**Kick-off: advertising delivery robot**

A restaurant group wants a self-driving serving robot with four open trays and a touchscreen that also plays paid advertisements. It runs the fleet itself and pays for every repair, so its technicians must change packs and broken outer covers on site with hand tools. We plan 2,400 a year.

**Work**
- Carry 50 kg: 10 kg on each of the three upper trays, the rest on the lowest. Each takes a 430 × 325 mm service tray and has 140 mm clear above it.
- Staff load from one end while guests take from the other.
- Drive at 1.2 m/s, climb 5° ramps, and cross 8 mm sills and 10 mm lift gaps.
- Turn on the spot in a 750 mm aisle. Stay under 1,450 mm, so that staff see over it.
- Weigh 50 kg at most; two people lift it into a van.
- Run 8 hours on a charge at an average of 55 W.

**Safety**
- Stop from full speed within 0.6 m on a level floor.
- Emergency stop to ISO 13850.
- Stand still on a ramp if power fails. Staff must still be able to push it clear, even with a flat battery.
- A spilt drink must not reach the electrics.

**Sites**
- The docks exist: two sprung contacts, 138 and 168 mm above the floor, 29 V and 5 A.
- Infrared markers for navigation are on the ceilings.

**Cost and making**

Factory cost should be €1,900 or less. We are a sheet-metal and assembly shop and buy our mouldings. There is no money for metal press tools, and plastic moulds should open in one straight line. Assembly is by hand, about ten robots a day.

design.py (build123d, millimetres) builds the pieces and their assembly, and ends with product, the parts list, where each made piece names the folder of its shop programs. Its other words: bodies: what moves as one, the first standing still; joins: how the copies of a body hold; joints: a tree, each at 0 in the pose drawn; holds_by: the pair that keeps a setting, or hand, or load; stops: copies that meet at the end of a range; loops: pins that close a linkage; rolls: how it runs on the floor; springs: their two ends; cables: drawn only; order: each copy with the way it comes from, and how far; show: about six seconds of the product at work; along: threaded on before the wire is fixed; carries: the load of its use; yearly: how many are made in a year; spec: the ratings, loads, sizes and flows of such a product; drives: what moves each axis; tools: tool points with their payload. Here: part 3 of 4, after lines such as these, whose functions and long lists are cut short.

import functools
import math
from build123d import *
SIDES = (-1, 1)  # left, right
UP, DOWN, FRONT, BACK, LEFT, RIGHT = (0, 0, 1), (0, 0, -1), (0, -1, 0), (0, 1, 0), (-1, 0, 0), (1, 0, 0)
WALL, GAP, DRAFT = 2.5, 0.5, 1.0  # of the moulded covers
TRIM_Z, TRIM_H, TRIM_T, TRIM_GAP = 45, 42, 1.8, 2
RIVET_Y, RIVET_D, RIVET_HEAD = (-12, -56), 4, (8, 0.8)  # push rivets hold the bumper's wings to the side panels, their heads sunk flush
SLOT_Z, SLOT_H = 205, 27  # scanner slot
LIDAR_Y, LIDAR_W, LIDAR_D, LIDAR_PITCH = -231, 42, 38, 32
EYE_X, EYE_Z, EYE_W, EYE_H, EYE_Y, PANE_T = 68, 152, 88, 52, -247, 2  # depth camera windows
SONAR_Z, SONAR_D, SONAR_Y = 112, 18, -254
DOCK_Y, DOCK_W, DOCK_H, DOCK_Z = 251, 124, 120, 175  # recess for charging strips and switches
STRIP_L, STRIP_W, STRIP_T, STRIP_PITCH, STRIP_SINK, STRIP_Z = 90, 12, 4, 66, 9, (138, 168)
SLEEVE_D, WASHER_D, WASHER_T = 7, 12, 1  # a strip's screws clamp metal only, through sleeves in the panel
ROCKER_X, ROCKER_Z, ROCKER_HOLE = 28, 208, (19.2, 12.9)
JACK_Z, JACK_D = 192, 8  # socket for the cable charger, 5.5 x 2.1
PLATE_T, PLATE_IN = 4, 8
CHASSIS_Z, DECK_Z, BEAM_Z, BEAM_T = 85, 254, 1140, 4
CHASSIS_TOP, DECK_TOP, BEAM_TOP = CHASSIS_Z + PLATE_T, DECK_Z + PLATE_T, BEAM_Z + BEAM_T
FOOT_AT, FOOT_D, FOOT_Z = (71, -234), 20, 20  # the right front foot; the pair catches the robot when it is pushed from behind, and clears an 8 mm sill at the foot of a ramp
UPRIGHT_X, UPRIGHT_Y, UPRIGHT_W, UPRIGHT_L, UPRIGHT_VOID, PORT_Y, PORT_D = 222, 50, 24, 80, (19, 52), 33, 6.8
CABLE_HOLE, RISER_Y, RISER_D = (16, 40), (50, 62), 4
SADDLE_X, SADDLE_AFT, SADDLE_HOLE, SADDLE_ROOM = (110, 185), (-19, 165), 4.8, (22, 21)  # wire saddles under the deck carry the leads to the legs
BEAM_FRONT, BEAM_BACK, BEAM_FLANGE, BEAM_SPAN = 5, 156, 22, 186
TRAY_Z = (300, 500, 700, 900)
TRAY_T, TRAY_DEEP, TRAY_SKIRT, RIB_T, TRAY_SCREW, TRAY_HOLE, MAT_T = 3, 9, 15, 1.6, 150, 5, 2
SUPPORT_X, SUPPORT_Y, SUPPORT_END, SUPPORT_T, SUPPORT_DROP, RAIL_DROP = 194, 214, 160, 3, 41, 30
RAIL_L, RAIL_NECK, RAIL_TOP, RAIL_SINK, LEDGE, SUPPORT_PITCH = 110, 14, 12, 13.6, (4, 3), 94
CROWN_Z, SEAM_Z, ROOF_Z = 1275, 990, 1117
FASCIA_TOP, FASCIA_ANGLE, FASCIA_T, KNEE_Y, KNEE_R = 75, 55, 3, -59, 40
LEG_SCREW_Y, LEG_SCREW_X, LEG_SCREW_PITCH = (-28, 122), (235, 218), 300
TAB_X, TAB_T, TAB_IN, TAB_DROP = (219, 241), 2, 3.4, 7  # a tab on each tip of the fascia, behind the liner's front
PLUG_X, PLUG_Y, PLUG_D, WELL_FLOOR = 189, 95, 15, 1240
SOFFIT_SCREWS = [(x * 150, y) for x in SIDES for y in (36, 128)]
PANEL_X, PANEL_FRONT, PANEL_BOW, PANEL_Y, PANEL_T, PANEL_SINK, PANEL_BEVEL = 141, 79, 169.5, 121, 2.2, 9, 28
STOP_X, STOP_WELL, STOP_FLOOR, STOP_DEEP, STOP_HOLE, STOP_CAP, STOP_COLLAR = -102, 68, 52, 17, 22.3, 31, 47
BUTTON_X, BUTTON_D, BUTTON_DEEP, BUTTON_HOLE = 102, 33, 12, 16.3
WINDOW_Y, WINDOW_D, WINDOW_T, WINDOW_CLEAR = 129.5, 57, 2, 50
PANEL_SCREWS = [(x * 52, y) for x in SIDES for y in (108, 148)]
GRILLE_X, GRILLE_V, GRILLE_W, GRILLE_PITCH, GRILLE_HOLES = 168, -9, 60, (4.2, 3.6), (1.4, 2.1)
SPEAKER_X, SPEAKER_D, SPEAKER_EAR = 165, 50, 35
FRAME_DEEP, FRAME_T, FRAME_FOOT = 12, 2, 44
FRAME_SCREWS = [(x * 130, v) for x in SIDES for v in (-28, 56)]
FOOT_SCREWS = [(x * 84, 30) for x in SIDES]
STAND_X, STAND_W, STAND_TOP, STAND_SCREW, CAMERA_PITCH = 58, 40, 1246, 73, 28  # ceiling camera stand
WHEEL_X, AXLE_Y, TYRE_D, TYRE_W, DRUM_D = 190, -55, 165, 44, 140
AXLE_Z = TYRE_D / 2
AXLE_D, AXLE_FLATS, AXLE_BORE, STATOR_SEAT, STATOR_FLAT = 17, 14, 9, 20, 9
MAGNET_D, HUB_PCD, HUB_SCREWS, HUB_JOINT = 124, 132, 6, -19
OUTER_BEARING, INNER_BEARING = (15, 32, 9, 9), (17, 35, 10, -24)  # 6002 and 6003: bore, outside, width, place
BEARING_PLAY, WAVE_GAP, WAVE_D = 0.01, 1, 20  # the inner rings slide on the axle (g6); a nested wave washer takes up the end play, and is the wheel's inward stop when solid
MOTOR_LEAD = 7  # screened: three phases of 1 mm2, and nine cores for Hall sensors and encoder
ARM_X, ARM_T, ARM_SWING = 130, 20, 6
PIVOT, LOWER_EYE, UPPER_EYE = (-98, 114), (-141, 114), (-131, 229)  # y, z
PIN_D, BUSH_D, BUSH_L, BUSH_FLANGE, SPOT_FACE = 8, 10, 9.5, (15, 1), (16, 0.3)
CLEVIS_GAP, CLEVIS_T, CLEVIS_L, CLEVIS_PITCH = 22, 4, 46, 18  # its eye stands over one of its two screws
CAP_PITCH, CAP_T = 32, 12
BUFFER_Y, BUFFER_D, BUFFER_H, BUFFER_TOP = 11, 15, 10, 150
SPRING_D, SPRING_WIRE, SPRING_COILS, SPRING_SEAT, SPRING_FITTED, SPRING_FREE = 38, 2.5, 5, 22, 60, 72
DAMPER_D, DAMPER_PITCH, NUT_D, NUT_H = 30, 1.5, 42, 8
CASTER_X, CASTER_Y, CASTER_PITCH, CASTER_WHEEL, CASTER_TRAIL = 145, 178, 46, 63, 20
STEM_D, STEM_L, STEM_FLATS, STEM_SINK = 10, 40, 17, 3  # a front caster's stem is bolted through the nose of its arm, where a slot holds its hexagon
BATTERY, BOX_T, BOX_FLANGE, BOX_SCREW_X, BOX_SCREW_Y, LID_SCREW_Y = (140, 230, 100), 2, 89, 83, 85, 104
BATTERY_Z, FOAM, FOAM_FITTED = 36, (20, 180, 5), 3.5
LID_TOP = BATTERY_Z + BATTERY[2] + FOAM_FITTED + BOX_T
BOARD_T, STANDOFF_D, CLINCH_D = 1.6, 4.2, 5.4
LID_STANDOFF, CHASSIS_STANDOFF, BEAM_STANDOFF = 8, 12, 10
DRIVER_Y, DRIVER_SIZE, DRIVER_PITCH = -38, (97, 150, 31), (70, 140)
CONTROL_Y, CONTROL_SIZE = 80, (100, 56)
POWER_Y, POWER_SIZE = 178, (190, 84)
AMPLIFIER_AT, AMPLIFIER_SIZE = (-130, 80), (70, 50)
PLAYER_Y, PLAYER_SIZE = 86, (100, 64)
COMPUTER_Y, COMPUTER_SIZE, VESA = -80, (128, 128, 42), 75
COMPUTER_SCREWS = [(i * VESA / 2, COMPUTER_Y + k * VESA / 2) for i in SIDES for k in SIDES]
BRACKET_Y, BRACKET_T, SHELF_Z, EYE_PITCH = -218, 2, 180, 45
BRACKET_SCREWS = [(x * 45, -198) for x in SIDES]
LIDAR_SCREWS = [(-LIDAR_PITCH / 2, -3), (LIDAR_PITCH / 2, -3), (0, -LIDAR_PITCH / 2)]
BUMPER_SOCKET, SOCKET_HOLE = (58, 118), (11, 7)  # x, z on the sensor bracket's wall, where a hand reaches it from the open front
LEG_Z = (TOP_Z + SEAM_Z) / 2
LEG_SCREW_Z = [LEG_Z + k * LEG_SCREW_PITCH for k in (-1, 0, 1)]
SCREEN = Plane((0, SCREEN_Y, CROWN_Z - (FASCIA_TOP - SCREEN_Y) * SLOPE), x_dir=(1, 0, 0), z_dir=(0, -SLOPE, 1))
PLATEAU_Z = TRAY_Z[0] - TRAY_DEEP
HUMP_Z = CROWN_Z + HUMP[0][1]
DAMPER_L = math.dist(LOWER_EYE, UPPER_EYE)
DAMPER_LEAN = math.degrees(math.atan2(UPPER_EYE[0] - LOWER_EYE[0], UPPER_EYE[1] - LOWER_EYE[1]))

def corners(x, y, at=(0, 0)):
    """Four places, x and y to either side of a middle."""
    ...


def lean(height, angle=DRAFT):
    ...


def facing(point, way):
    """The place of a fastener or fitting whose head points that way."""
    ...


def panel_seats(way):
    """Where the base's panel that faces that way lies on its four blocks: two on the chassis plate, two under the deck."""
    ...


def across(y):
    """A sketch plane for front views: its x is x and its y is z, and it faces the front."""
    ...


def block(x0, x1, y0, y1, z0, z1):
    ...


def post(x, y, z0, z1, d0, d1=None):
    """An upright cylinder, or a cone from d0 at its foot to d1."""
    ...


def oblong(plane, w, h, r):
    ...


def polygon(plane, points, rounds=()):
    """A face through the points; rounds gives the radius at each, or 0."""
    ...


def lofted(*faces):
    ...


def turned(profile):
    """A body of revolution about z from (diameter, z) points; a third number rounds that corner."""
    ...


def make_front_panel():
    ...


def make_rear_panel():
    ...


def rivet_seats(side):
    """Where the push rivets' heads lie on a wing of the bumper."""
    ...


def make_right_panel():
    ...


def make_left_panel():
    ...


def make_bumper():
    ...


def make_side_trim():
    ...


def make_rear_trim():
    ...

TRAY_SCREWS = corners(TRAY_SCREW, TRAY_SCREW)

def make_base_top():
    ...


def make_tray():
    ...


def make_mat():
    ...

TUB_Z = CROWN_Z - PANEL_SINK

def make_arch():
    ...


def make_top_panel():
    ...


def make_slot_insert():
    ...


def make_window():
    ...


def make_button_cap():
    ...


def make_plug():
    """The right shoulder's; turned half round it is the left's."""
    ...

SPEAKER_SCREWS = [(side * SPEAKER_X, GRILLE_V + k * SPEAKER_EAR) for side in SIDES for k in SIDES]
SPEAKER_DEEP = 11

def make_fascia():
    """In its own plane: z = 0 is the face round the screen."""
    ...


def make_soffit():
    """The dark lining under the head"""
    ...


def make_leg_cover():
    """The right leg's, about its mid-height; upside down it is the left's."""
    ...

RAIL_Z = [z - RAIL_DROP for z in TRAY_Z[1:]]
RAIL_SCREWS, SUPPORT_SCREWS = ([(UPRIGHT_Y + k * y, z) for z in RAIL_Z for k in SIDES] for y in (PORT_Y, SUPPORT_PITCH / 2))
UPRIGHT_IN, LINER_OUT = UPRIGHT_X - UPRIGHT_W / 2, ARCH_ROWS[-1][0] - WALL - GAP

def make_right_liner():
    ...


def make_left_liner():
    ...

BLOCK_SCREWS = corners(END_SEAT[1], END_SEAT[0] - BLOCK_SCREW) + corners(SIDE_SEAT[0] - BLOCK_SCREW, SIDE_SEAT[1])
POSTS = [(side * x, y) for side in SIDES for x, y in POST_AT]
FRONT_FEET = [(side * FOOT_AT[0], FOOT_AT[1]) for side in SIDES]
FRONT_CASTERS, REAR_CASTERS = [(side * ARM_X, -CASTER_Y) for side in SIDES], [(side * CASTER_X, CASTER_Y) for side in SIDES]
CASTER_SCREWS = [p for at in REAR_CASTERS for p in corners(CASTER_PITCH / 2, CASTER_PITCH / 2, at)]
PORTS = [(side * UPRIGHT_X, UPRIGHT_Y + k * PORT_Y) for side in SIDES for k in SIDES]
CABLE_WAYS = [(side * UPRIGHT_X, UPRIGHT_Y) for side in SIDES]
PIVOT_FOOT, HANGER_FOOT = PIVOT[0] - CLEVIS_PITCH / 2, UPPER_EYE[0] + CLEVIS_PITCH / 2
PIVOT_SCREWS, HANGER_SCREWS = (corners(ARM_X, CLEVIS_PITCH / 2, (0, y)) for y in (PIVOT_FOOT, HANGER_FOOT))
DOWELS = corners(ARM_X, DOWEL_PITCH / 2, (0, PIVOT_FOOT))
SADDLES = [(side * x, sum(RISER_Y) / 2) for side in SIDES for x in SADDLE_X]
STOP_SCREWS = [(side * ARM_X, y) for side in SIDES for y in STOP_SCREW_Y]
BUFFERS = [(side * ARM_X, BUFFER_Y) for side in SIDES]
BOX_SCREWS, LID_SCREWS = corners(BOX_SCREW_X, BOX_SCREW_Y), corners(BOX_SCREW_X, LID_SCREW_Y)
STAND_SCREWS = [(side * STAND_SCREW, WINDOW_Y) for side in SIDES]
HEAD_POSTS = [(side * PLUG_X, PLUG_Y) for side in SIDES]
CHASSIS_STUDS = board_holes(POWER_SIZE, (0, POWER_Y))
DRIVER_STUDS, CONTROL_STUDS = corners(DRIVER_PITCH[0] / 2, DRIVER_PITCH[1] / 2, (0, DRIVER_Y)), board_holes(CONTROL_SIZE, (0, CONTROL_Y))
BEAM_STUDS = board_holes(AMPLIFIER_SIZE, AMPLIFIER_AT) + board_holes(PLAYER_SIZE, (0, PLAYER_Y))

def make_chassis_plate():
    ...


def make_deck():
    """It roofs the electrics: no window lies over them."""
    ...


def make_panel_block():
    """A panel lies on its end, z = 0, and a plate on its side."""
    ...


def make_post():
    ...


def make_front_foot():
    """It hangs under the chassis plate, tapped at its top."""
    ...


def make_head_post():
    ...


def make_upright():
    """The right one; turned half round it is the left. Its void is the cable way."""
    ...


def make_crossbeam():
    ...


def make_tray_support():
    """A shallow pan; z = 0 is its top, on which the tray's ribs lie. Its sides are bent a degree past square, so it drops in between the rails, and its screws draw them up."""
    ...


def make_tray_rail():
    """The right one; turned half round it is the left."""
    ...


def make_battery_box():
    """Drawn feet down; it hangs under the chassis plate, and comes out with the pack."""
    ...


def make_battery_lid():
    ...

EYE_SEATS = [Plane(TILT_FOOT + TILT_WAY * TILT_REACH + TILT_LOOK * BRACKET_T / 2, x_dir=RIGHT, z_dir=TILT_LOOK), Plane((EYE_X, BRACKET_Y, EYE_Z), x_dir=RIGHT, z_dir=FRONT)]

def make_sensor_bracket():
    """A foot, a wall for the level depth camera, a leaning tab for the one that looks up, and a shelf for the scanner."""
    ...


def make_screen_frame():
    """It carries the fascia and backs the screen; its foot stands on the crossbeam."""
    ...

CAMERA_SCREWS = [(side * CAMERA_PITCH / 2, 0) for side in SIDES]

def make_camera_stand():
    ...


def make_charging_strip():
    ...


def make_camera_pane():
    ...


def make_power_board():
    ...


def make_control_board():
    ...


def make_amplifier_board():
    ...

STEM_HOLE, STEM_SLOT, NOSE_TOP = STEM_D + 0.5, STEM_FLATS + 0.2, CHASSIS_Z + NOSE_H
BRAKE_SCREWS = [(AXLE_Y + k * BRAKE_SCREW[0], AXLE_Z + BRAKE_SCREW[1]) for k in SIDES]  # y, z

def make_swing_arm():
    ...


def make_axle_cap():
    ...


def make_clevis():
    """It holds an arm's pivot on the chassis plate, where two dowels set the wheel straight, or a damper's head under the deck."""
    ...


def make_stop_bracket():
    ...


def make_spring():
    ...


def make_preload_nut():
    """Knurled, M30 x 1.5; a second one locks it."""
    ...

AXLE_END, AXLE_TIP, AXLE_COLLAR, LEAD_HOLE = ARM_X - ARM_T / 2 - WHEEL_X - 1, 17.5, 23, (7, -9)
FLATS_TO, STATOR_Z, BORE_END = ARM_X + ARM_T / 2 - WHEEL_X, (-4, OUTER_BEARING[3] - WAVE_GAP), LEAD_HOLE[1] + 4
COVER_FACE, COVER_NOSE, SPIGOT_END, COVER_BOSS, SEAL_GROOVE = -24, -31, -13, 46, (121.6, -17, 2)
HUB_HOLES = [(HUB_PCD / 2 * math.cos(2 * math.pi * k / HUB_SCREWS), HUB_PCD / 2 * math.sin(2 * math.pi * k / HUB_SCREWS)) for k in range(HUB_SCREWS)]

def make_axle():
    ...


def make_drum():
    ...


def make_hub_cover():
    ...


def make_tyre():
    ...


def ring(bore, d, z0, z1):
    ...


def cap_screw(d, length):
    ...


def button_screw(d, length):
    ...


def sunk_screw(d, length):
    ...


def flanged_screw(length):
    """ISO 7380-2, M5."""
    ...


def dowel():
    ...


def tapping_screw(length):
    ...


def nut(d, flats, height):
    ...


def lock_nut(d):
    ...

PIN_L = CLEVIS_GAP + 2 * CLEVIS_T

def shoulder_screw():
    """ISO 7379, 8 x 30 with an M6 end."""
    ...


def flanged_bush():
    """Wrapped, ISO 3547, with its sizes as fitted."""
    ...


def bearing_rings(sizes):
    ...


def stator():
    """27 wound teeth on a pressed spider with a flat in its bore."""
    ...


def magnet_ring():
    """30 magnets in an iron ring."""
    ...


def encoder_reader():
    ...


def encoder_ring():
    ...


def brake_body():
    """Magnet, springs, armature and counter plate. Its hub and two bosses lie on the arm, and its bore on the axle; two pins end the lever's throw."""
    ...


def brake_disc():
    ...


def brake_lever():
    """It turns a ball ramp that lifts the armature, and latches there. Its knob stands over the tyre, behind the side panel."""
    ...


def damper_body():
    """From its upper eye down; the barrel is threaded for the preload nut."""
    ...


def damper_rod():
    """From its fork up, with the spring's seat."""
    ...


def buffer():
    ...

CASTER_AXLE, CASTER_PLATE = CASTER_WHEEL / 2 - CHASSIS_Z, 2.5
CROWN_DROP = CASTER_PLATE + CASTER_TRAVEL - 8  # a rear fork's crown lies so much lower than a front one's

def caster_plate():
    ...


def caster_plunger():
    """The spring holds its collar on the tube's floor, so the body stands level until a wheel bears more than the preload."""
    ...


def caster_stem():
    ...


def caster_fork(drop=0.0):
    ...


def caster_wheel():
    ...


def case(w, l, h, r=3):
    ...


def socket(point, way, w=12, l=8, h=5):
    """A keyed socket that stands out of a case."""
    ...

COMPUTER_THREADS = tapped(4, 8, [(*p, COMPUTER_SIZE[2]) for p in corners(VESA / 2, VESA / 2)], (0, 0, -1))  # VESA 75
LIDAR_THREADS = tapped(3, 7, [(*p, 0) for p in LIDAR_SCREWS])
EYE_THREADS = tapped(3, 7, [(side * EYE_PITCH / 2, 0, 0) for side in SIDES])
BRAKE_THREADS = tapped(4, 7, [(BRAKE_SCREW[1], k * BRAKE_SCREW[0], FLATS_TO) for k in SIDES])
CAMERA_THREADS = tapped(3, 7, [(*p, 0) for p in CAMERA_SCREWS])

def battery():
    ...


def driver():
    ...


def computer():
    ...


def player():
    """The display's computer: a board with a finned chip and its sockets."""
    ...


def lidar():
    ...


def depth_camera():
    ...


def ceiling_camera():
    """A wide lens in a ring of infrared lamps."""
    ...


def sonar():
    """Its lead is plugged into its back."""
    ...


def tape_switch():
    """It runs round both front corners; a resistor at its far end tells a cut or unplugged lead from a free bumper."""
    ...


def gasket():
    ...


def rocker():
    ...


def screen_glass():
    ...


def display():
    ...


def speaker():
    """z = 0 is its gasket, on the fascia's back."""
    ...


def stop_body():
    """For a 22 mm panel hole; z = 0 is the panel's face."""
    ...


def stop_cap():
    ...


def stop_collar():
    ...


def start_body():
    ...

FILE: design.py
def microphone_bar():
    """It stands in the tub; each microphone lies right behind its holes in the hump's bevel, and the light sensor under the slot."""
    y, z = PANEL_FRONT + PANEL_T + 0.6, CROWN_Z - TUB_Z
    head = polygon(Plane.YZ.offset(17), [(y, z - 1), (y, z + 0.2), (y + lean(6.4, PANEL_BEVEL), z + 6.6), (y + 6, z + 6.6), (y + 6, z - 1)])
    microphone = Solid.extrude(head, (23, 0, 0))
    return block(-40, 40, y, y + 12, 0, 2) + block(-40, 40, y, y + 6, 0, z - 1) + [microphone, microphone.mirror(Plane.YZ)]


def snap_stem(d, grip):
    """A split stem for a hole of d, from z = 0 down; its barb stands behind the grip."""
    stem = turned([(0, 0), (d - 0.1, 0), (d - 0.1, -grip), (d + 0.8, -grip), (d - 1.4, -grip - 3), (0, -grip - 3)])
    return stem - block(-0.7, 0.7, -d, d, -grip - 3, -0.5)


def push_rivet():
    d, t = RIVET_HEAD
    return turned([(0, 0), (d, 0), (d, t / 2), (d - 2, t), (0, t)]) + snap_stem(RIVET_D, TRIM_T - t + WALL + 0.3)


def wire_saddle():
    """Its foot lies on z = 0, and the leads pass along y; its gate springs shut behind them."""
    (w, h), t = SADDLE_ROOM, 2
    frame = Solid.extrude(oblong(across(3).shift_origin((0, 3, h / 2 + t)), w + 2 * t, h + 2 * t, 3), (0, -6, 0))
    return frame - block(-w / 2, w / 2, -3, 3, t, h + t) - block(-0.2, 0.2, -3, 3, h, h + 2 * t) + snap_stem(SADDLE_HOLE, PLATE_T + 0.1)


def panel_socket():
    """Two poles, keyed and latched; its flange lies on z = 0, and two ears spring out behind the wall."""
    x, y = (size / 2 - 0.1 for size in SOCKET_HOLE)
    ear = Solid.extrude(polygon(Plane.XZ.offset(-2), [(x - 0.8, 0), (x, 0), (x, -BRACKET_T - 0.1), (x + 0.6, -BRACKET_T - 0.1), (x, -7), (x - 0.8, -7)]), (0, -4, 0))
    return block(-x - 2, x + 2, -y - 1, y + 1, 0, 1.5) + block(1.6 - x, x - 1.6, -y, y, -12, 0) + [ear, ear.mirror(Plane.YZ)] + socket((0, 0, 1.5), UP, 7, 7, 3.5)


def jack():
    return turned([(0, -13), (6.5, -13), (6.5, -8), (JACK_D, -8), (JACK_D, 0), (10, 0), (10, 2), (5.7, 2), (5.7, -7), (2, -7), (2, 0), (0, 0)])


def leg_grommet():
    """Split, with a hole that grips each cable; its flange lies on z = 0."""
    def section(z, grow):
        with BuildSketch(Plane.XY.offset(z)) as slot:
            SlotOverall(CABLE_HOLE[1] + 2 * grow, CABLE_HOLE[0] + 2 * grow, rotation=90)
        return slot.sketch.face()

    body = lofted(section(0, 2), section(1.5, 2)) + lofted(section(-PLATE_T, 0), section(0, 0)) + lofted(section(-PLATE_T - 2, -0.5), section(-PLATE_T, 0.8))
    return body - [post(0, y - UPRIGHT_Y, -10, 2, RISER_D) for y in RISER_Y]


def axle_sleeve():
    """It grips the motor's lead, and shuts the axle's bore."""
    return turned([(MOTOR_LEAD, -10), (AXLE_BORE - 0.4, -10), (AXLE_BORE + 0.4, -8), (AXLE_BORE + 0.4, 0), (AXLE_BORE + 4, 0), (AXLE_BORE + 4, 1.5), (MOTOR_LEAD + 1, 1.5), (MOTOR_LEAD, 0)])


TERMINAL_T, TERMINAL_REACH, TERMINAL_H = 0.8, 8, 9


def ring_terminal():
    """Its barrel stands at right angles to its ring."""
    tongue = Solid.extrude(oblong(Plane((0, 3.5, 0)), 8, 15, 3.9), (0, 0, TERMINAL_T)) - post(0, 0, 0, 1, 4.3)
    return tongue + Pos(0, TERMINAL_REACH) * ring(3, 4.6, TERMINAL_T, TERMINAL_H)


# ---------------------------------------------------------------- Places

HANDS = dict(zip(SIDES, ("left", "right")))
STOP_Z, BUTTON_Z, BUTTON_TOP = CROWN_Z - STOP_DEEP, CROWN_Z - BUTTON_DEEP, CROWN_Z - 1
STOP_TRAVEL, BUTTON_TRAVEL = 4, 2
POWER_Z, LID_BOARD_Z, BEAM_BOARD_Z = CHASSIS_Z + CHASSIS_STANDOFF, LID_TOP - BOX_T + LID_STANDOFF, BEAM_Z + BEAM_STANDOFF
COMPUTER_Z = DECK_Z - COMPUTER_SIZE[2]
ANTENNAS = [(side * 70, BEAM_BACK + 16) for side in SIDES]
PIN_EYES = (PIVOT, LOWER_EYE, UPPER_EYE)
PANEL_SEATS = [seat for way in (FRONT, BACK, LEFT, RIGHT) for seat in panel_seats(way)]
BLOCK_SEATS = [seat * Rot(0, 0, 180 * (seat.position.Z > SLOT_Z)) for seat in PANEL_SEATS]  # under the deck their keys point up
TERMINAL_Y = DOCK_Y - WALL - WASHER_T  # on the washer of each strip's left screw


def hub(side, z=0.0):
    return Plane((side * (WHEEL_X + z), AXLE_Y, AXLE_Z), x_dir=UP, z_dir=(side, 0, 0)).location


def strut(side, rise):
    """So far up a damper's axis from its lower eye."""
    return Pos(side * ARM_X, *LOWER_EYE) * Rot(-DAMPER_LEAN, 0, 0) * Pos(0, 0, rise)


def level(places, z, way=UP):
    return [facing((x, y, z), way) for x, y in places]


def wall(x, y, z, way):
    return Plane((x, y, z), x_dir=(1, 0, 0), z_dir=way).location


def behind_screen(places, deep):
    return [SCREEN.location * Pos(u, v, -deep) * Rot(180, 0, 0) for u, v in places]


def copies(part, places):
    return [place * part for place in places]


if __name__ == "__main__":
    hubs = [hub(side) for side in SIDES]
    outer_rings, inner_rings = bearing_rings(OUTER_BEARING), bearing_rings(INNER_BEARING)
    standoff = lambda length: ring(3, STANDOFF_D, 0, length)
    clinch = turned([(4, -0.9), (CLINCH_D, -0.9), (CLINCH_D, 0), (7.9, 0), (7.9, 2), (4, 2)])
    strip_screws = [(side * STRIP_PITCH / 2, z) for z in STRIP_Z for side in SIDES]
    assembly = Compound(children=[
        *copies(make_chassis_plate(), [Pos(0, 0, CHASSIS_Z)]),  # Chassis plate
        *copies(make_deck(), [Pos(0, 0, DECK_Z)]),  # Deck
        *copies(leg_grommet(), [Pos(x, y, DECK_Z) * Rot(0, 180, 0) for x, y in CABLE_WAYS] + [Pos(x, y, BEAM_TOP) for x, y in CABLE_WAYS]),  # Leg grommet
        *copies(wire_saddle(), [Pos(x, y, DECK_Z) * Rot(180, 0, 90) for x, y in SADDLES] + [Pos(*SADDLE_AFT, DECK_Z) * Rot(180, 0, 0)]),  # Wire saddle
        *copies(make_panel_block(), BLOCK_SEATS),  # Panel block
        *copies(button_screw(4, 10), level(BLOCK_SCREWS, CHASSIS_Z, DOWN) + level(BLOCK_SCREWS, DECK_TOP)),  # Block screw
        *copies(make_front_foot(), level(FRONT_FEET, FOOT_Z)),  # Front foot
        *copies(cap_screw(8, 20), level(FRONT_FEET, CHASSIS_TOP)),  # Front foot screw
        *copies(make_post(), level(POSTS, CHASSIS_TOP)),  # Post
        *copies(cap_screw(8, 20), level(POSTS, CHASSIS_Z, DOWN) + level(POSTS, DECK_TOP)),  # Post screw
        *copies(caster_stem(), [Pos(x, y, CHASSIS_Z) for x, y in FRONT_CASTERS]),  # Caster stem
        *copies(ring(STEM_HOLE, 20, 0, 2), level(FRONT_CASTERS, NOSE_TOP)),  # Stem washer
        *copies(lock_nut(STEM_D), level(FRONT_CASTERS, NOSE_TOP + 2)),  # Stem nut
        *copies(caster_fork(), [Pos(x, y, CHASSIS_Z) for x, y in FRONT_CASTERS]),  # Front caster fork
        *copies(caster_wheel(), [facing((x, y + CASTER_TRAIL, CASTER_WHEEL / 2), (1, 0, 0)) for x, y in FRONT_CASTERS]),  # Front caster wheel
        *copies(caster_plate(), [Pos(x, y, CHASSIS_Z) for x, y in REAR_CASTERS]),  # Caster plate
        *copies(caster_plunger(), [Pos(x, y, CHASSIS_Z) for x, y in REAR_CASTERS]),  # Caster plunger
        *copies(caster_fork(CROWN_DROP), [Pos(x, y, CHASSIS_Z) for x, y in REAR_CASTERS]),  # Caster fork
        *copies(caster_wheel(), [facing((x, y + CASTER_TRAIL, CASTER_WHEEL / 2), (1, 0, 0)) for x, y in REAR_CASTERS]),  # Caster wheel
        *copies(cap_screw(6, 16), level(CASTER_SCREWS, CHASSIS_Z - CASTER_PLATE, DOWN)),  # Caster screw
        *copies(dowel(), level(DOWELS, CHASSIS_Z)),  # Dowel
        *copies(make_clevis(), [Pos(side * ARM_X, PIVOT_FOOT, CHASSIS_TOP) for side in SIDES] + [Pos(side * ARM_X, HANGER_FOOT, DECK_Z) * Rot(180, 0, 0) for side in SIDES]),  # Clevis

        *copies(cap_screw(6, 16), level(PIVOT_SCREWS, CHASSIS_TOP + CLEVIS_T) + level(HANGER_SCREWS, DECK_Z - CLEVIS_T, DOWN)),  # Clevis screw
        *copies(make_swing_arm(), [Pos(side * ARM_X, 0, 0) for side in SIDES]),  # Swing arm
        *copies(flanged_bush(), [facing((side * ARM_X + k * (ARM_T / 2 - SPOT_FACE[1]), *PIVOT), (k, 0, 0)) for side in SIDES for k in SIDES]),  # Pivot bush
        *copies(ring(PIN_D + 0.02, BUSH_D + 0.03, -ARM_T / 2, ARM_T / 2), [facing((side * ARM_X, *LOWER_EYE), (1, 0, 0)) for side in SIDES]),  # Eye bush
        *copies(shoulder_screw(), [facing((side * (ARM_X + PIN_L / 2), *at), (side, 0, 0)) for at in PIN_EYES for side in SIDES]),  # Shoulder screw
        *copies(lock_nut(6), [facing((side * (ARM_X - PIN_L / 2), *at), (-side, 0, 0)) for at in PIN_EYES for side in SIDES]),  # Lock nut
        *copies(damper_body(), [strut(side, DAMPER_L) for side in SIDES]),  # Damper body
        *copies(damper_rod(), [strut(side, 0) for side in SIDES]),  # Damper rod
        *copies(make_spring(), [strut(side, SPRING_SEAT) for side in SIDES]),  # Spring
        *copies(make_preload_nut(), [strut(side, SPRING_SEAT + SPRING_FITTED + k * NUT_H) for side in SIDES for k in (0, 1)]),  # Preload nut
        *copies(make_stop_bracket(), [Pos(side * ARM_X, 0, CHASSIS_TOP) for side in SIDES]),  # Stop bracket
        *copies(cap_screw(6, 16), level(STOP_SCREWS, CHASSIS_TOP + CLEVIS_T)),  # Stop bracket screw
        *copies(lock_nut(6), level(CASTER_SCREWS, CHASSIS_TOP) + level(PIVOT_SCREWS + STOP_SCREWS, CHASSIS_Z, DOWN) + level(HANGER_SCREWS, DECK_TOP)),  # Chassis nut
        *copies(buffer(), level(BUFFERS, CHASSIS_TOP) + level(BUFFERS, BUFFER_TOP, DOWN)),  # Buffer
        *copies(lock_nut(4), level(BUFFERS, CHASSIS_Z, DOWN) + level(BUFFERS, BUFFER_TOP + CLEVIS_T)),  # Buffer nut
        *copies(make_axle_cap(), [Pos(side * ARM_X, AXLE_Y, AXLE_Z - AXLE_FLATS / 2 - CAP_T) for side in SIDES]),  # Axle cap
        *copies(cap_screw(6, 25), level(corners(ARM_X, CAP_PITCH / 2, (0, AXLE_Y)), AXLE_Z - AXLE_FLATS / 2 - CAP_T, DOWN)),  # Cap screw
        *copies(make_axle(), hubs),  # Axle
        *copies(axle_sleeve(), [hub(side, AXLE_END) * Rot(180, 0, 0) for side in SIDES]),  # Axle sleeve
        *copies(stator(), hubs),  # Stator
        *copies(magnet_ring(), hubs),  # Magnet ring
        *copies(encoder_reader(), hubs),  # Encoder reader
        *copies(encoder_ring(), hubs),  # Encoder ring
        *copies(outer_rings[0], [hub(side, OUTER_BEARING[3]) for side in SIDES]),  # Drum bearing inner
        *copies(outer_rings[1], [hub(side, OUTER_BEARING[3]) for side in SIDES]),  # Drum bearing outer
        *copies(inner_rings[0], [hub(side, INNER_BEARING[3]) for side in SIDES]),  # Cover bearing inner
        *copies(inner_rings[1], [hub(side, INNER_BEARING[3]) for side in SIDES]),  # Cover bearing outer
        *copies(ring(OUTER_BEARING[0] + 0.3, WAVE_D, STATOR_Z[1], OUTER_BEARING[3]), hubs),  # Wave washer
        *copies(make_drum(), hubs),  # Drum
        *copies(make_hub_cover(), hubs),  # Hub cover
        *copies(Solid.make_torus(SEAL_GROOVE[0] / 2 + 0.45, 0.75), [hub(side, SEAL_GROOVE[1] + SEAL_GROOVE[2] / 2) for side in SIDES]),  # Hub seal
        *copies(button_screw(4, 12), [at * Pos(x, y, COVER_FACE) * Rot(180, 0, 0) for at in hubs for x, y in HUB_HOLES]),  # Hub screw
        *copies(make_tyre(), hubs),  # Tyre
        *copies(brake_body(), hubs),  # Brake body
        *copies(brake_disc(), hubs),  # Brake disc
        *copies(brake_lever(), hubs),  # Brake lever
        *copies(cap_screw(4, 25), [facing((side * (ARM_X - ARM_T / 2), *at), (-side, 0, 0)) for side in SIDES for at in BRAKE_SCREWS]),  # Brake screw
        *copies(battery(), [Pos(0, 0, BATTERY_Z)]),  # Battery
        *copies(make_battery_box(), [Pos(0, 0, CHASSIS_Z) * Rot(180, 0, 0)]),  # Battery box
        *copies(make_battery_lid(), [Pos(0, 0, CHASSIS_TOP)]),  # Battery lid
        *copies(case(*FOAM, 1), [Pos(side * 58, 0, LID_TOP - BOX_T - FOAM[2]) for side in SIDES]),  # Foam strip
        *copies(button_screw(4, 8), level(BOX_SCREWS, CHASSIS_Z - BOX_T, DOWN) + level(LID_SCREWS + BRACKET_SCREWS, CHASSIS_TOP + BOX_T)),  # Chassis screw
        *copies(standoff(LID_STANDOFF), level(DRIVER_STUDS + CONTROL_STUDS, LID_TOP - BOX_T)),  # Lid standoff
        *copies(standoff(CHASSIS_STANDOFF), level(CHASSIS_STUDS, CHASSIS_Z)),  # Chassis standoff
        *copies(standoff(BEAM_STANDOFF), level(BEAM_STUDS, BEAM_Z)),  # Beam standoff
        *copies(driver(), [Pos(0, DRIVER_Y, LID_BOARD_Z)]),  # Servo driver
        *copies(make_control_board(), [Pos(0, CONTROL_Y, LID_BOARD_Z)]),  # Control board
        *copies(make_power_board(), [Pos(0, POWER_Y, POWER_Z)]),  # Power board
        *copies(make_amplifier_board(), [Pos(*AMPLIFIER_AT, BEAM_BOARD_Z)]),  # Amplifier board
        *copies(player(), [Pos(0, PLAYER_Y, BEAM_BOARD_Z)]),  # Display computer
        *copies(button_screw(3, 6), level(DRIVER_STUDS, LID_BOARD_Z + 2) + level(CONTROL_STUDS, LID_BOARD_Z + BOARD_T) + level(CHASSIS_STUDS, POWER_Z + BOARD_T) + level(BEAM_STUDS, BEAM_BOARD_Z + BOARD_T)),  # Board screw
        *copies(computer(), [Pos(0, COMPUTER_Y, COMPUTER_Z)]),  # Navigation computer
        *copies(button_screw(4, 10), level(COMPUTER_SCREWS, DECK_TOP)),  # Computer screw
        *copies(make_sensor_bracket(), [Pos(0, 0, CHASSIS_TOP)]),  # Sensor bracket
        *copies(panel_socket(), [wall(BUMPER_SOCKET[0], BRACKET_Y, BUMPER_SOCKET[1], FRONT)]),  # Bumper socket
        *copies(lidar(), [Pos(0, LIDAR_Y, SHELF_Z)]),  # Laser scanner
        *copies(depth_camera(), [seat.location for seat in EYE_SEATS]),  # Depth camera
        *copies(button_screw(3, 8), level([(x, LIDAR_Y + y) for x, y in LIDAR_SCREWS], SHELF_Z - BRACKET_T, DOWN)
                + [seat.location * Pos(side * EYE_PITCH / 2, 0, -BRACKET_T) * Rot(180, 0, 0) for seat in EYE_SEATS for side in SIDES]
                + level([(x, WINDOW_Y + y) for x, y in CAMERA_SCREWS], STAND_TOP - BRACKET_T, DOWN)),  # Sensor screw
        *copies(make_front_panel(), [Pos()]),  # Front panel
        *copies(make_rear_panel(), [Pos()]),  # Rear panel
        *copies(make_left_panel(), [Pos()]),  # Left panel
        *copies(make_right_panel(), [Pos()]),  # Right panel
        *copies(button_screw(4, 10), [seat * Pos(0, 0, WALL) for seat in PANEL_SEATS]),  # Cover screw
        *copies(make_camera_pane(), [wall(side * EYE_X, EYE_Y, EYE_Z, FRONT) for side in SIDES]),  # Camera pane
        *copies(sonar(), [wall(0, SONAR_Y, SONAR_Z, FRONT)]),  # Ultrasonic sensor
        *copies(nut(SONAR_D, 24, 4), [wall(0, SONAR_Y + WALL, SONAR_Z, BACK)]),  # Sensor nut
        *copies(tape_switch(), [Pos()]),  # Tape switch
        *copies(make_charging_strip(), [wall(0, DOCK_Y, z, BACK) for z in STRIP_Z]),  # Charging strip
        *copies(sunk_screw(4, 16), [wall(x, DOCK_Y + STRIP_T, z, BACK) for x, z in strip_screws]),  # Strip screw
        *copies(ring(4.3, SLEEVE_D, 0, WALL), [wall(x, DOCK_Y, z, FRONT) for x, z in strip_screws]),  # Strip sleeve
        *copies(ring(4.3, WASHER_D, 0, WASHER_T), [wall(x, DOCK_Y - WALL, z, FRONT) for x, z in strip_screws]),  # Strip washer
        *copies(lock_nut(4), [wall(x, TERMINAL_Y - TERMINAL_T * (x < 0), z, FRONT) for x, z in strip_screws]),  # Strip nut
        *copies(ring_terminal(), [wall(-STRIP_PITCH / 2, TERMINAL_Y, z, FRONT) for z in STRIP_Z]),  # Ring terminal
        *copies(rocker(), [wall(side * ROCKER_X, DOCK_Y, ROCKER_Z, BACK) for side in SIDES]),  # Rocker switch
        *copies(jack(), [wall(0, DOCK_Y, JACK_Z, BACK)]),  # Charging socket
        *copies(nut(JACK_D, 13, 4), [wall(0, DOCK_Y - WALL, JACK_Z, FRONT)]),  # Socket nut
        *copies(make_bumper(), [Pos()]),  # Bumper
        *copies(push_rivet(), [seat for side in SIDES for seat in rivet_seats(side)]),  # Push rivet
        *copies(make_side_trim(), [Pos(0, 0, 2 * TRIM_Z + TRIM_H) * Rot(0, 180, 0), Pos()]),  # Side trim
        *copies(make_rear_trim(), [Pos()]),  # Rear trim
        *copies(make_base_top(), [Pos()]),  # Base top
        *copies(gasket(), [Pos()]),  # Gasket
        *copies(make_upright(), [Pos(side * UPRIGHT_X, UPRIGHT_Y, DECK_TOP) * Rot(0, 0, 90 - 90 * side) for side in SIDES]),  # Upright
        *copies(cap_screw(8, 20), level(PORTS, DECK_Z, DOWN) + level(PORTS, BEAM_TOP)),  # Upright screw
        *copies(make_left_liner(), [Pos()]),  # Left liner
        *copies(make_right_liner(), [Pos()]),  # Right liner
        *copies(make_leg_cover(), [Pos(0, 0, LEG_Z) * Rot(0, 90 - 90 * side, 0) for side in SIDES]),  # Leg cover
        *copies(tapping_screw(9.5), [facing((side * (x - WALL), y, z), (-side, 0, 0)) for side in SIDES for x, y in zip(LEG_SCREW_X, LEG_SCREW_Y) for z in LEG_SCREW_Z]),  # Leg screw
        *copies(make_tray_rail(), [Pos(side * UPRIGHT_IN, UPRIGHT_Y, z) * Rot(0, 0, 90 - 90 * side) for z in RAIL_Z for side in SIDES]),  # Tray rail
        *copies(sunk_screw(6, 25), [facing((side * (SUPPORT_X + RAIL_SINK / 2 - 1.12 * 6), y, z), (-side, 0, 0)) for y, z in RAIL_SCREWS for side in SIDES]),  # Rail screw
        *copies(make_tray_support(), [Pos(0, 0, z - TRAY_DEEP) for z in TRAY_Z[1:]]),  # Tray support
        *copies(cap_screw(6, 16), [facing((side * (SUPPORT_X - SUPPORT_T), y, z), (-side, 0, 0)) for y, z in SUPPORT_SCREWS for side in SIDES]),  # Support screw
        *copies(clinch, [at for z in TRAY_Z[1:] for at in level(TRAY_SCREWS, z - TRAY_DEEP - SUPPORT_T, DOWN)] + level(FOOT_SCREWS, BEAM_TOP + FRAME_T)),  # Clinch nut
        *copies(make_tray(), [Pos(0, 0, z) for z in TRAY_Z]),  # Tray
        *copies(button_screw(4, 40), level(TRAY_SCREWS, PLATEAU_Z + TRAY_T)),  # Long tray screw
        *copies(button_screw(4, 8), [at for z in TRAY_Z[1:] for at in level(TRAY_SCREWS, z - TRAY_DEEP + TRAY_T)]),  # Tray screw
        *copies(make_mat(), [Pos(0, 0, z) for z in TRAY_Z]),  # Mat
        *copies(make_crossbeam(), [Pos(0, 0, BEAM_Z)]),  # Crossbeam
        *copies(make_head_post(), level(HEAD_POSTS, BEAM_TOP)),  # Head post
        *copies(cap_screw(5, 12), level(HEAD_POSTS, BEAM_Z, DOWN)),  # Head screw
        *copies(flanged_screw(12), level(HEAD_POSTS, WELL_FLOOR)),  # Arch screw
        *copies(make_camera_stand(), [Pos(0, WINDOW_Y, BEAM_TOP)]),  # Camera stand
        *copies(button_screw(4, 6), level(STAND_SCREWS, BEAM_TOP + BRACKET_T)),  # Stand screw
        *copies(ceiling_camera(), [Pos(0, WINDOW_Y, STAND_TOP)]),  # Ceiling camera
        *copies(make_soffit(), [Pos()]),  # Soffit
        *copies(button_screw(4, 8), level(SOFFIT_SCREWS, BEAM_Z - WALL, DOWN)),  # Soffit screw
        *copies(button_screw(4, 10), level(FOOT_SCREWS, BEAM_Z, DOWN)),  # Foot screw
        *copies(case(60, 14, 1), [Pos(x, y, ROOF_Z - 1 + WALL) for x, y in ANTENNAS]),  # Antenna
        *copies(make_fascia(), [SCREEN.location]),  # Fascia
        *copies(screen_glass(), [SCREEN.location]),  # Screen glass
        *copies(display(), [SCREEN.location]),  # Display
        *copies(speaker(), [SCREEN.location * Pos(side * SPEAKER_X, GRILLE_V, -FASCIA_T) for side in SIDES]),  # Speaker
        *copies(make_screen_frame(), [Pos()]),  # Screen frame
        *copies(tapping_screw(9.5), behind_screen(SPEAKER_SCREWS, SPEAKER_DEEP + 1.5) + behind_screen(FRAME_SCREWS, FRAME_DEEP + FRAME_T)),  # Fascia screw
        *copies(make_arch(), [Pos()]),  # Arch
        *copies(make_top_panel(), [Pos()]),  # Top panel
        *copies(tapping_screw(13), level(PANEL_SCREWS, TUB_Z - WALL, DOWN)),  # Panel screw
        *copies(make_window(), [Pos(0, WINDOW_Y, HUMP_Z - WINDOW_T)]),  # Window
        *copies(make_slot_insert(), [Pos()]),  # Slot insert
        *copies(microphone_bar(), [Pos(0, 0, TUB_Z)]),  # Microphone bar
        *copies(stop_collar(), [Pos(STOP_X, PANEL_Y, STOP_Z)]),  # Stop collar
        *copies(stop_body(), [Pos(STOP_X, PANEL_Y, STOP_Z)]),  # Stop switch
        *copies(stop_cap(), [Pos(STOP_X, PANEL_Y, STOP_Z)]),  # Stop cap
        *copies(nut(22, 27, 5), level([(STOP_X, PANEL_Y)], STOP_Z - PANEL_T, DOWN)),  # Stop nut
        *copies(start_body(), [Pos(BUTTON_X, PANEL_Y, BUTTON_Z)]),  # Start switch
        *copies(post(0, 0, BUTTON_TRAVEL - 8, BUTTON_TOP - BUTTON_Z - 2, 8), [Pos(BUTTON_X, PANEL_Y, BUTTON_Z)]),  # Start plunger
        *copies(nut(16, 19, 3), level([(BUTTON_X, PANEL_Y)], BUTTON_Z - PANEL_T, DOWN)),  # Start nut
        *copies(make_button_cap(), [Pos(BUTTON_X, PANEL_Y, BUTTON_TOP)]),  # Button cap
        *copies(make_plug(), [Pos(side * PLUG_X, PLUG_Y, WELL_FLOOR) * Rot(0, 0, 90 - 90 * side) for side in SIDES]),  # Plug
    ])


# ---------------------------------------------------------------- Product

WHITE, DARK, RUBBER, ZINC, BLACK = "#f2f4f8 plastic", "#424345 plastic", "#323335 rubber", "zinc steel", "black paint"
S235, S355, DC01, ALUMINIUM = "mild steel S235", "structural steel S355", "steel DC01", "aluminium 6061-T6"
MADE = {
    "Chassis plate": (S355, ZINC), "Deck": (ALUMINIUM, "aluminium"), "Front foot": (ALUMINIUM, "aluminium"), "Post": (ALUMINIUM, "aluminium"), "Panel block": ("aluminium 6063-T6", "aluminium"), "Clevis": (S235, ZINC), "Swing arm": (ALUMINIUM, "aluminium"),
    "Spring": ("spring steel", "blackened steel"), "Preload nut": (ALUMINIUM, "aluminium"), "Stop bracket": (S235, ZINC), "Axle cap": (S235, ZINC),
    "Axle": ("steel C45", "blackened steel"), "Drum": ("aluminium A356", "aluminium"), "Hub cover": ("aluminium A356", "aluminium"), "Tyre": ("rubber NR", "black rubber"),
    "Battery box": ("aluminium 5052-H32", "aluminium"), "Battery lid": ("aluminium 5052-H32", "aluminium"), "Sensor bracket": (DC01, ZINC),
    "Control board": ("FR4", "green"), "Power board": ("FR4", "green"), "Amplifier board": ("FR4", "green"),
    "Front panel": ("ABS", WHITE), "Rear panel": ("ABS V0", WHITE), "Left panel": ("ABS", WHITE), "Right panel": ("ABS", WHITE), "Camera pane": ("acrylic", "#1c1d20 plastic"),
    "Charging strip": ("brass C260", "nickel"), "Bumper": ("rubber CR", RUBBER), "Side trim": ("rubber CR", RUBBER), "Rear trim": ("rubber CR", RUBBER), "Base top": ("ABS", DARK),
    "Upright": ("aluminium 6063-T6", "aluminium"), "Left liner": ("ABS", DARK), "Right liner": ("ABS", DARK), "Leg cover": ("ABS", WHITE),
    "Tray rail": (ALUMINIUM, "aluminium"), "Tray support": ("aluminium 5052-H32", "dark grey paint"), "Tray": ("ABS", DARK), "Mat": ("silicone", "#353637 rubber"),
    "Crossbeam": ("aluminium 5052-H32", "aluminium"), "Head post": (ALUMINIUM, "aluminium"), "Camera stand": (DC01, ZINC), "Soffit": ("ABS", DARK), "Fascia": ("ABS", DARK), "Screen frame": (DC01, ZINC),
    "Arch": ("ABS", WHITE), "Top panel": ("ABS", WHITE), "Window": ("acrylic", "#43474b plastic"), "Slot insert": ("PC", "#2c2f33 plastic"),
    "Button cap": ("ABS", "#838385 plastic"), "Plug": ("rubber EPDM", "#3c3f43 rubber"),
}
# Machine screws that have no lock nut carry a locking patch, which the names can't say
STANDARD = {
    "Post screw": "ISO4762 M8x20", "Front foot screw": "ISO4762 M8x20", "Upright screw": "ISO4762 M8x20", "Caster screw": "ISO4762 M6x16", "Clevis screw": "ISO4762 M6x16", "Cap screw": "ISO4762 M6x25",
    "Rail screw": "ISO10642 M6x25", "Brake screw": "ISO4762 M4x25", "Dowel": "ISO2338 4x8",
    "Support screw": "ISO4762 M6x16", "Stop bracket screw": "ISO4762 M6x16", "Chassis screw": "ISO7380 M4x8", "Head screw": "ISO4762 M5x12", "Hub screw": "ISO7380 M4x12",
    "Board screw": "ISO7380 M3x6", "Sensor screw": "ISO7380 M3x8", "Computer screw": "ISO7380 M4x10", "Block screw": "ISO7380 M4x10", "Cover screw": "ISO7380 M4x10",
    "Tray screw": "ISO7380 M4x8", "Long tray screw": "ISO7380 M4x40", "Stand screw": "ISO7380 M4x6", "Soffit screw": "ISO7380 M4x8", "Foot screw": "ISO7380 M4x10",
    "Strip screw": "ISO10642 M4x16", "Strip nut": "ISO10511 M4", "Lock nut": "ISO7040 M6", "Chassis nut": "ISO7040 M6", "Buffer nut": "ISO10511 M4",
    "Leg screw": "TAPPING 3.5x9.5", "Fascia screw": "TAPPING 3.5x9.5", "Panel screw": "TAPPING 3.5x13", "Clinch nut": "CLINCH M4",
    "Lid standoff": f"STANDOFF M3x{LID_STANDOFF}", "Chassis standoff": f"STANDOFF M3x{CHASSIS_STANDOFF}", "Beam standoff": f"STANDOFF M3x{BEAM_STANDOFF}",
    "Drum bearing inner": "BEARING 6002", "Drum bearing outer": "BEARING 6002", "Cover bearing inner": "BEARING 6003", "Cover bearing outer": "BEARING 6003",
    "Hub seal": "ORING 121x1.5", "Rocker switch": "SWITCH rocker", "Charging socket": "JACK 5.5x2.1", "Socket nut": "ISO4035 M8x1", "Stem washer": "ISO7089 M10", "Stem nut": "ISO7040 M10",
}


def unit(name, finish, grams, material="plastic", threads=()):
    return {"bought": name, "finish": finish, "material": material, "grams": grams, **({"threads": list(threads)} if threads else {})}


def thread(male, d, pitch, z0, z1):
    return [{"male": male, "d": d, "pitch": pitch, "from": [0, 0, z0], "to": [0, 0, z1]}]


CASTER, DAMPER = "spring-loaded swivel plate caster 63 mm, polyurethane, 60 kg; 10 mm of travel, 250 N preload, 20 N/mm", "oil damper 115 mm, stroke 16"
STEM_CASTER = "swivel stem caster 63 mm, M10 x 40, polyurethane, 60 kg"
BRAKE = "spring-applied brake 24 V, 7.5 Nm, with latching hand release and power saver: 20 W to lift, 2.5 W held"
MOTOR, ENCODER = "frameless outer-rotor motor 24 V 150 W, 7 Nm, with Hall sensors", "magnetic ring encoder 5 V, 1024 pulses"
TOUCHSCREEN, STOP, START = "touchscreen 10.1 inch 12 V 4 W", "emergency stop switch 22 mm, latching, two closed contacts, with plug, 30 V 3 A", "push switch 16 mm, 30 V 1 A"
UNITS = {
    "Caster plate": unit(CASTER, ZINC, 220, "steel"), "Caster plunger": unit(CASTER, ZINC, 90, "steel"), "Caster fork": unit(CASTER, ZINC, 150, "steel"),
    "Caster wheel": unit(CASTER, "#5a5c60 rubber", 90, "polyurethane"),
    "Caster stem": unit(STEM_CASTER, ZINC, 90, "steel", thread(True, STEM_D, 1.5, 0, STEM_L)), "Front caster fork": unit(STEM_CASTER, ZINC, 150, "steel"),
    "Front caster wheel": unit(STEM_CASTER, "#5a5c60 rubber", 90, "polyurethane"),
    "Brake body": unit(BRAKE, ZINC, 700, "steel", BRAKE_THREADS), "Brake disc": unit(BRAKE, "#4a4038 plastic", 35), "Brake lever": unit(BRAKE, "red paint", 55, "steel"),
    "Wave washer": unit("nested wave spring washer for a 15 mm shaft, 20 across, three turns of 0.28, 1.7 high when free, 120 N at 1", "blackened steel", 1, "spring steel"),
    "Arch screw": unit("flanged button head screw ISO 7380-2 M5 x 12", "blackened steel", 3, "steel", thread(True, 5, 0.8, 0, -12)),
    "Strip sleeve": unit("brass spacer 4.3 x 7 x 2.5", "nickel", 0.5, "brass"), "Strip washer": unit("brass washer ISO 7093 M4", "nickel", 1, "brass"),
    "Gasket": unit("self-adhesive closed-cell EPDM foam strip 6 x 2", "black rubber", 4, "foam"),
    "Pivot bush": unit("flanged wrapped bronze bush 8 x 10 x 9.5, PTFE lined", "bronze", 3, "bronze"), "Eye bush": unit("wrapped bronze bush 8 x 10 x 20, PTFE lined", "bronze", 5, "bronze"),
    "Shoulder screw": unit("shoulder screw ISO 7379 8 x 30 M6", "blackened steel", 19, "steel", thread(True, 6, 1, -PIN_L, -PIN_L - 11)),
    "Damper body": unit(DAMPER, BLACK, 95, "aluminium", thread(True, DAMPER_D, DAMPER_PITCH, -16, -52)), "Damper rod": unit(DAMPER, "chrome", 90, "steel"),
    "Buffer": unit("rubber buffer 15 x 10 with M4 x 10 stud", "black rubber", 5, "rubber", thread(True, 4, 0.7, 0, -10)),
    "Stator": unit(MOTOR, "copper", 1150, "steel"), "Magnet ring": unit(MOTOR, "steel", 400, "steel"),
    "Encoder reader": unit(ENCODER, "green plastic", 5), "Encoder ring": unit(ENCODER, "black plastic", 12),
    "Battery": unit("LiFePO4 battery pack 25.6 V 20 Ah with protection board, thermistor and CAN charge gauge, on two leads", "#2560b0 plastic", 5300),
    "Servo driver": unit("two-channel hub servo driver 24 V, 15 A a channel, CAN, with wired stop input", BLACK, 420, "aluminium"),
    "Navigation computer": unit("fanless navigation computer 12 V 15 W", BLACK, 750, "aluminium", COMPUTER_THREADS),
    "Display computer": unit("Android display computer 12 V 6 W with Wi-Fi and 4G", "#1d5f8a plastic", 80),
    "Laser scanner": unit("laser scanner 5 V 1.5 W, 25 m", "black plastic", 60, threads=LIDAR_THREADS),
    "Depth camera": unit("depth camera USB 5 V 2 W", "#55585c paint", 75, "aluminium", EYE_THREADS),
    "Ceiling camera": unit("infrared marker camera USB 5 V 2 W with lamp ring", "black plastic", 45, threads=CAMERA_THREADS),
    "Ultrasonic sensor": unit("ultrasonic sensor M18, 5 V, with plug", "black plastic", 15, threads=thread(True, SONAR_D, 1, 0, -22)),
    "Sensor nut": unit("panel nut M18 x 1", "black plastic", 2, threads=thread(False, SONAR_D, 1, 0, 4)),
    "Tape switch": unit("bumper tape switch 24 V, 25 N, with 8k2 end resistor, self-adhesive", "black rubber", 45, "rubber"),
    "Bumper socket": unit("snap-in panel socket, 2 poles, latching, 30 V 3 A", "black plastic", 2, "nylon"),
    "Push rivet": unit("removable nylon push rivet for a 4 mm hole, flat head", "#323335 plastic", 0.2, "nylon"),
    "Wire saddle": unit("snap-in nylon wire saddle 22 x 21 for a 4.8 mm hole in 4 mm plate", "white plastic", 1.5, "nylon"),
    "Leg grommet": unit("split rubber grommet 16 x 40 for two 4 mm cables", "black rubber", 5, "rubber"),
    "Axle sleeve": unit("rubber sleeve grommet for a 7 mm cable in a 9 mm hole", "black rubber", 1, "rubber"),
    "Foam strip": unit("self-adhesive foam strip 20 x 5", "black rubber", 3, "foam"), "Ring terminal": unit("right-angle ring terminal M4, 1.5 mm2", "tin", 1, "copper"),
    "Antenna": unit("adhesive patch antenna", "black plastic", 2), "Microphone bar": unit("microphone and light sensor bar USB 5 V", "black plastic", 8),
    "Screen glass": unit(TOUCHSCREEN, "#414244 plastic", 35, "glass"), "Display": unit(TOUCHSCREEN, "#4e4f51 plastic", 330, "glass"),
    "Speaker": unit("loudspeaker 50 mm 4 ohm 3 W", "black plastic", 55),
    "Stop collar": unit("yellow collar for 22 mm stop switch", "#b5a41c plastic", 8), "Stop switch": unit(STOP, "black plastic", 25, threads=thread(True, 22, 1, 0, -14)),
    "Stop cap": unit(STOP, "#f22a26 plastic", 8), "Stop nut": unit("panel nut M22 x 1", "black plastic", 2, threads=thread(False, 22, 1, 0, 5)),
    "Start switch": unit(START, "black plastic", 8, threads=thread(True, 16, 1, 0, -10)), "Start plunger": unit(START, "grey plastic", 1),
    "Start nut": unit("panel nut M16 x 1", "steel", 2, "steel", thread(False, 16, 1, 0, 3)),
}


def named(piece, first=1, last=None):
    return [f"{piece}-{k}" for k in range(first, (last or first) + 1)]


def own(k, *pieces, each=1):
    """The k-th share of these pieces' copies."""
    return [name for piece in pieces for name in named(piece, (k - 1) * each + 1, k * each)]


def paired(a, b, how):
    return [[one, b[k * len(b) // len(a)], how] for k, one in enumerate(a)]


def put(names, way, travel):
    return {"put": names, "from": list(way), "travel": travel}


def aside(name, steps, way, travel):
    return [{"group": name, "steps": steps}, put([f"@{name}"], way, travel)]


def drive_steps(k, side):
    """An arm with its damper is lowered into the chassis and pinned; its hub motor with the brake, and its front caster, follow from below."""
    hand, out, inward = HANDS[side], (side, 0, 0), (-side, 0, 0)
    along = (0, math.sin(math.radians(DAMPER_LEAN)), math.cos(math.radians(DAMPER_LEAN)))
    cover = [{"put": own(k, "Hub cover")}, put(own(k, "Cover bearing inner", "Cover bearing outer"), out, 20), put(own(k, "Encoder ring"), out, 20), put(own(k, "Hub seal"), out, 20)]
    drum = [{"put": own(k, "Drum")}, put(own(k, "Drum bearing inner", "Drum bearing outer"), inward, 50), put(own(k, "Magnet ring"), inward, 50), put(own(k, "Tyre"), inward, 60)]
    motor = [{"put": own(k, "Axle")}, put(own(k, "Stator"), out, 50), put(own(k, "Encoder reader"), inward, 70), put(own(k, "Wave washer"), out, 20),
             *aside(f"{hand} cover", cover, inward, 70), *aside(f"{hand} drum", drum, out, 60), put(own(k, "Hub screw", each=HUB_SCREWS), inward, 20),
             put(own(k, "Brake body", "Brake disc", "Brake lever"), inward, 50), put(own(k, "Axle sleeve"), inward, 20)]
    damper = [{"put": own(k, "Damper body", "Damper rod")}, put(own(k, "Spring"), along, 120), put(named("Preload nut", 2 * k - 1), along, 60), put(named("Preload nut", 2 * k), along, 60)]
    arm = [{"put": own(k, "Swing arm")}, put(named("Pivot bush", 2 * k - 1), LEFT, 20), put(named("Pivot bush", 2 * k), RIGHT, 20), put(own(k, "Eye bush"), out, 30),
           *aside(f"{hand} damper", damper, along, 40), put(named("Shoulder screw", 2 + k), out, 50), put(named("Lock nut", 2 + k), inward, 20)]
    stop = [{"put": own(k, "Stop bracket")}, put(named("Buffer", 2 + k), DOWN, 15), put(named("Buffer nut", 2 + k), UP, 15)]
    return [*aside(f"{hand} drive", arm, UP, 160), put(own(k, "Shoulder screw"), out, 45), put(own(k, "Lock nut"), inward, 15), *aside(f"{hand} stop", stop, UP, 100),
            *aside(f"{hand} motor", motor, DOWN, 150), put(own(k, "Axle cap"), DOWN, 20), put(own(k, "Cap screw", each=2), DOWN, 30), put(own(k, "Brake screw", each=2), inward, 30),
            put(own(k, "Caster stem", "Front caster fork", "Front caster wheel"), DOWN, 50), put(own(k, "Stem washer"), UP, 25), put(own(k, "Stem nut"), UP, 25)]

def tray_steps(k):
    """The k-th raised tray."""
    first = 4 * k - 3
    left, right = [first, first + 2], [first + 1, first + 3]
    pick = lambda piece, numbers: [f"{piece}-{n}" for n in numbers]
    support = [{"put": own(k, "Tray support")}, put(own(k, "Clinch nut", each=4), DOWN, 10)]
    return [put(named("Tray rail", 2 * k - 1), RIGHT, 20), put(named("Tray rail", 2 * k), LEFT, 20), put(pick("Rail screw", left), RIGHT, 40), put(pick("Rail screw", right), LEFT, 40),
            *aside(f"support {k}", support, UP, 700),
            *({"put": pick("Support screw", numbers), "path": [[way * 60, 0, 0], [0, 0, 700]]} for numbers, way in ((left, 1), (right, -1))),
            put(named("Tray", k + 1), UP, 700), put(own(k, "Tray screw", each=4), UP, 20), put(named("Mat", k + 1), UP, 700)]


def blocks(k):
    """The panel blocks on the chassis plate (0) or under the deck (1)."""
    return [name for panel in range(4) for name in own(2 * panel + k + 1, "Panel block", each=2)]


OUTWARD, INWARD = tuple(SCREEN.z_dir), tuple(-SCREEN.z_dir)
ORDER = [
    {"put": named("Chassis plate")}, put(named("Chassis standoff", 1, 5), DOWN, 20), put(named("Dowel", 1, 4), UP, 15), put(blocks(0), UP, 20), put(named("Block screw", 1, 8), DOWN, 15),
    put(named("Front foot", 1, 2), DOWN, 40), put(named("Front foot screw", 1, 2), UP, 30),
    *(put(own(k, "Caster plate", "Caster plunger", "Caster fork", "Caster wheel"), DOWN, 60) for k in (1, 2)), put(named("Caster screw", 1, 8), DOWN, 20), put(named("Chassis nut", 1, 8), UP, 15),
    put(named("Clevis", 1, 2), UP, 20), put(named("Clevis screw", 1, 4), UP, 45), put(named("Chassis nut", 9, 12), DOWN, 15),
    put(named("Buffer", 1, 2), UP, 15), put(named("Buffer nut", 1, 2), DOWN, 15),
    *drive_steps(1, -1), *drive_steps(2, 1), put(named("Stop bracket screw", 1, 4), UP, 20), put(named("Chassis nut", 13, 16), DOWN, 15),
    *aside("lid", [{"put": named("Battery lid")}, put(named("Lid standoff", 1, 8) + named("Foam strip", 1, 2), DOWN, 60),
                   put(named("Servo driver") + named("Control board"), UP, 20), put(named("Board screw", 1, 8), UP, 15)], UP, 200),
    put(named("Power board"), UP, 20), put(named("Board screw", 9, 13), UP, 15),
    *aside("sensors", [{"put": named("Sensor bracket")}, put(named("Bumper socket"), FRONT, 20), put(named("Laser scanner"), UP, 20), put(named("Sensor screw", 1, 3), DOWN, 15),
                       *(step for k, seat in enumerate(EYE_SEATS, 1) for step in (put(own(k, "Depth camera"), seat.z_dir, 40), put(named("Sensor screw", 2 * k + 2, 2 * k + 3), -seat.z_dir, 15)))], UP, 150),
    put(named("Chassis screw", 5, 10), UP, 15), put(named("Post", 1, len(POSTS)), UP, 30), put(own(1, "Post screw", each=len(POSTS)), DOWN, 30),
    *aside("deck", [{"put": named("Deck")}, put(named("Clevis", 3, 4), DOWN, 20), put(named("Clevis screw", 5, 8), DOWN, 45), put(named("Chassis nut", 17, 20), UP, 15),
                    put(blocks(1) + named("Leg grommet", 1, 2) + named("Wire saddle", 1, 5) + named("Navigation computer"), DOWN, 20), put(named("Block screw", 9, 16), UP, 15),
                    put(named("Computer screw", 1, 4), UP, 15), put(named("Upright", 1, 2), UP, 20), put(named("Upright screw", 1, 4), DOWN, 30)], UP, 80),
    put(own(2, "Post screw", each=len(POSTS)), UP, 30), put(named("Shoulder screw", 5), LEFT, 45), put(named("Shoulder screw", 6), RIGHT, 45),
    *({"put": own(k + 4, "Lock nut"), "path": [[-side * 15, 0, 0], [0, 60, 0], [side * 200, 0, 0]]} for k, side in enumerate(SIDES, 1)),
    *aside("top", [{"put": named("Base top")}, put(named("Gasket"), UP, 50)], UP, 900),
    put(named("Left liner") + named("Right liner"), UP, 900), put(named("Leg cover", 1), LEFT, 60), put(named("Leg cover", 2), RIGHT, 60),
    put(named("Leg screw", 1, 6), RIGHT, 50), put(named("Leg screw", 7, 12), LEFT, 50),
    put(named("Tray"), UP, 900), put(named("Long tray screw", 1, 4), UP, 50), put(named("Mat"), UP, 900), *tray_steps(1), *tray_steps(2), *tray_steps(3),
    *aside("beam", [{"put": named("Crossbeam")}, put(named("Beam standoff", 1, 8), DOWN, 30), put(named("Amplifier board") + named("Display computer"), UP, 20), put(named("Board screw", 14, 21), UP, 15),
                    put(named("Head post", 1, 2) + named("Leg grommet", 3, 4), UP, 20), put(named("Head screw", 1, 2), DOWN, 30),
                    *aside("camera", [{"put": named("Camera stand")}, put(named("Ceiling camera"), UP, 20), put(named("Sensor screw", 8, 9), DOWN, 15)], UP, 120), put(named("Stand screw", 1, 2), UP, 15),
                    *aside("soffit", [{"put": named("Soffit")}, put(named("Antenna", 1, 2), UP, 30)], DOWN, 40), put(named("Soffit screw", 1, 4), DOWN, 40)], UP, 170),
    put(named("Upright screw", 5, 8), UP, 30),
    {"group": "screen", "steps": [{"put": named("Fascia")}, put(named("Screen glass") + named("Display"), OUTWARD, 30), put(named("Speaker", 1, 2), INWARD, 30), put(named("Fascia screw", 1, 4), INWARD, 15),
                      *aside("frame", [{"put": named("Screen frame")}, put(named("Clinch nut", 13, 14), UP, 8)], INWARD, 40), put(named("Fascia screw", 5, 8), INWARD, 15)]},
    {"put": ["@screen"], "path": [[0, 0, TAB_DROP + 3], [0, -200, 0]]}, put(named("Foot screw", 1, 2), DOWN, 40),
    # The arch's three leads have loops that let it be plugged in 200 above its place
    *aside("arch", [{"put": named("Arch")}, put(named("Microphone bar"), UP, 20),
                    *aside("panel", [{"put": named("Top panel")}, put(named("Window") + named("Stop collar"), UP, 30), put(named("Slot insert"), DOWN, 25),
                                     put(named("Stop switch") + named("Stop cap"), UP, 70), put(named("Start switch") + named("Start plunger"), UP, 45),
                                     put(named("Stop nut") + named("Start nut"), DOWN, 45), put(named("Button cap"), UP, 20)], UP, 70),
                    put(named("Panel screw", 1, 4), DOWN, 20)], UP, 300),
    put(named("Arch screw", 1, 2), UP, 45), put(named("Plug", 1, 2), UP, 30),
    # The pack's leads go up first, and are plugged in from the open back; for service the rear panel comes off, and the pack is unplugged before it is lowered, with the robot on a stand
    *aside("pack", [{"put": named("Battery box")}, put(named("Battery"), UP, 60)], DOWN, 140), put(named("Chassis screw", 1, 4), DOWN, 15),
    # The leads of rear and front panel have loops that let each be plugged in 120 off its place
    *aside("rear", [{"put": named("Rear panel")}, put(named("Charging strip", 1, 2) + named("Rocker switch", 1, 2) + named("Charging socket"), BACK, 30), put(named("Strip screw", 1, 4), BACK, 25),
                    *(put(named(piece, 1, count), FRONT, 20) for piece, count in (("Socket nut", 1), ("Strip sleeve", 4), ("Strip washer", 4), ("Ring terminal", 2), ("Strip nut", 4)))], BACK, 60),
    put(named("Left panel"), LEFT, 100), put(named("Right panel"), RIGHT, 100),
    *aside("front", [{"put": named("Front panel")}, put(named("Camera pane", 1, 2) + named("Ultrasonic sensor"), FRONT, 40), put(named("Sensor nut"), BACK, 40),
                     *aside("bumper", [{"put": named("Bumper")}, put(named("Tape switch"), DOWN, 30)], FRONT, 280)], FRONT, 280),
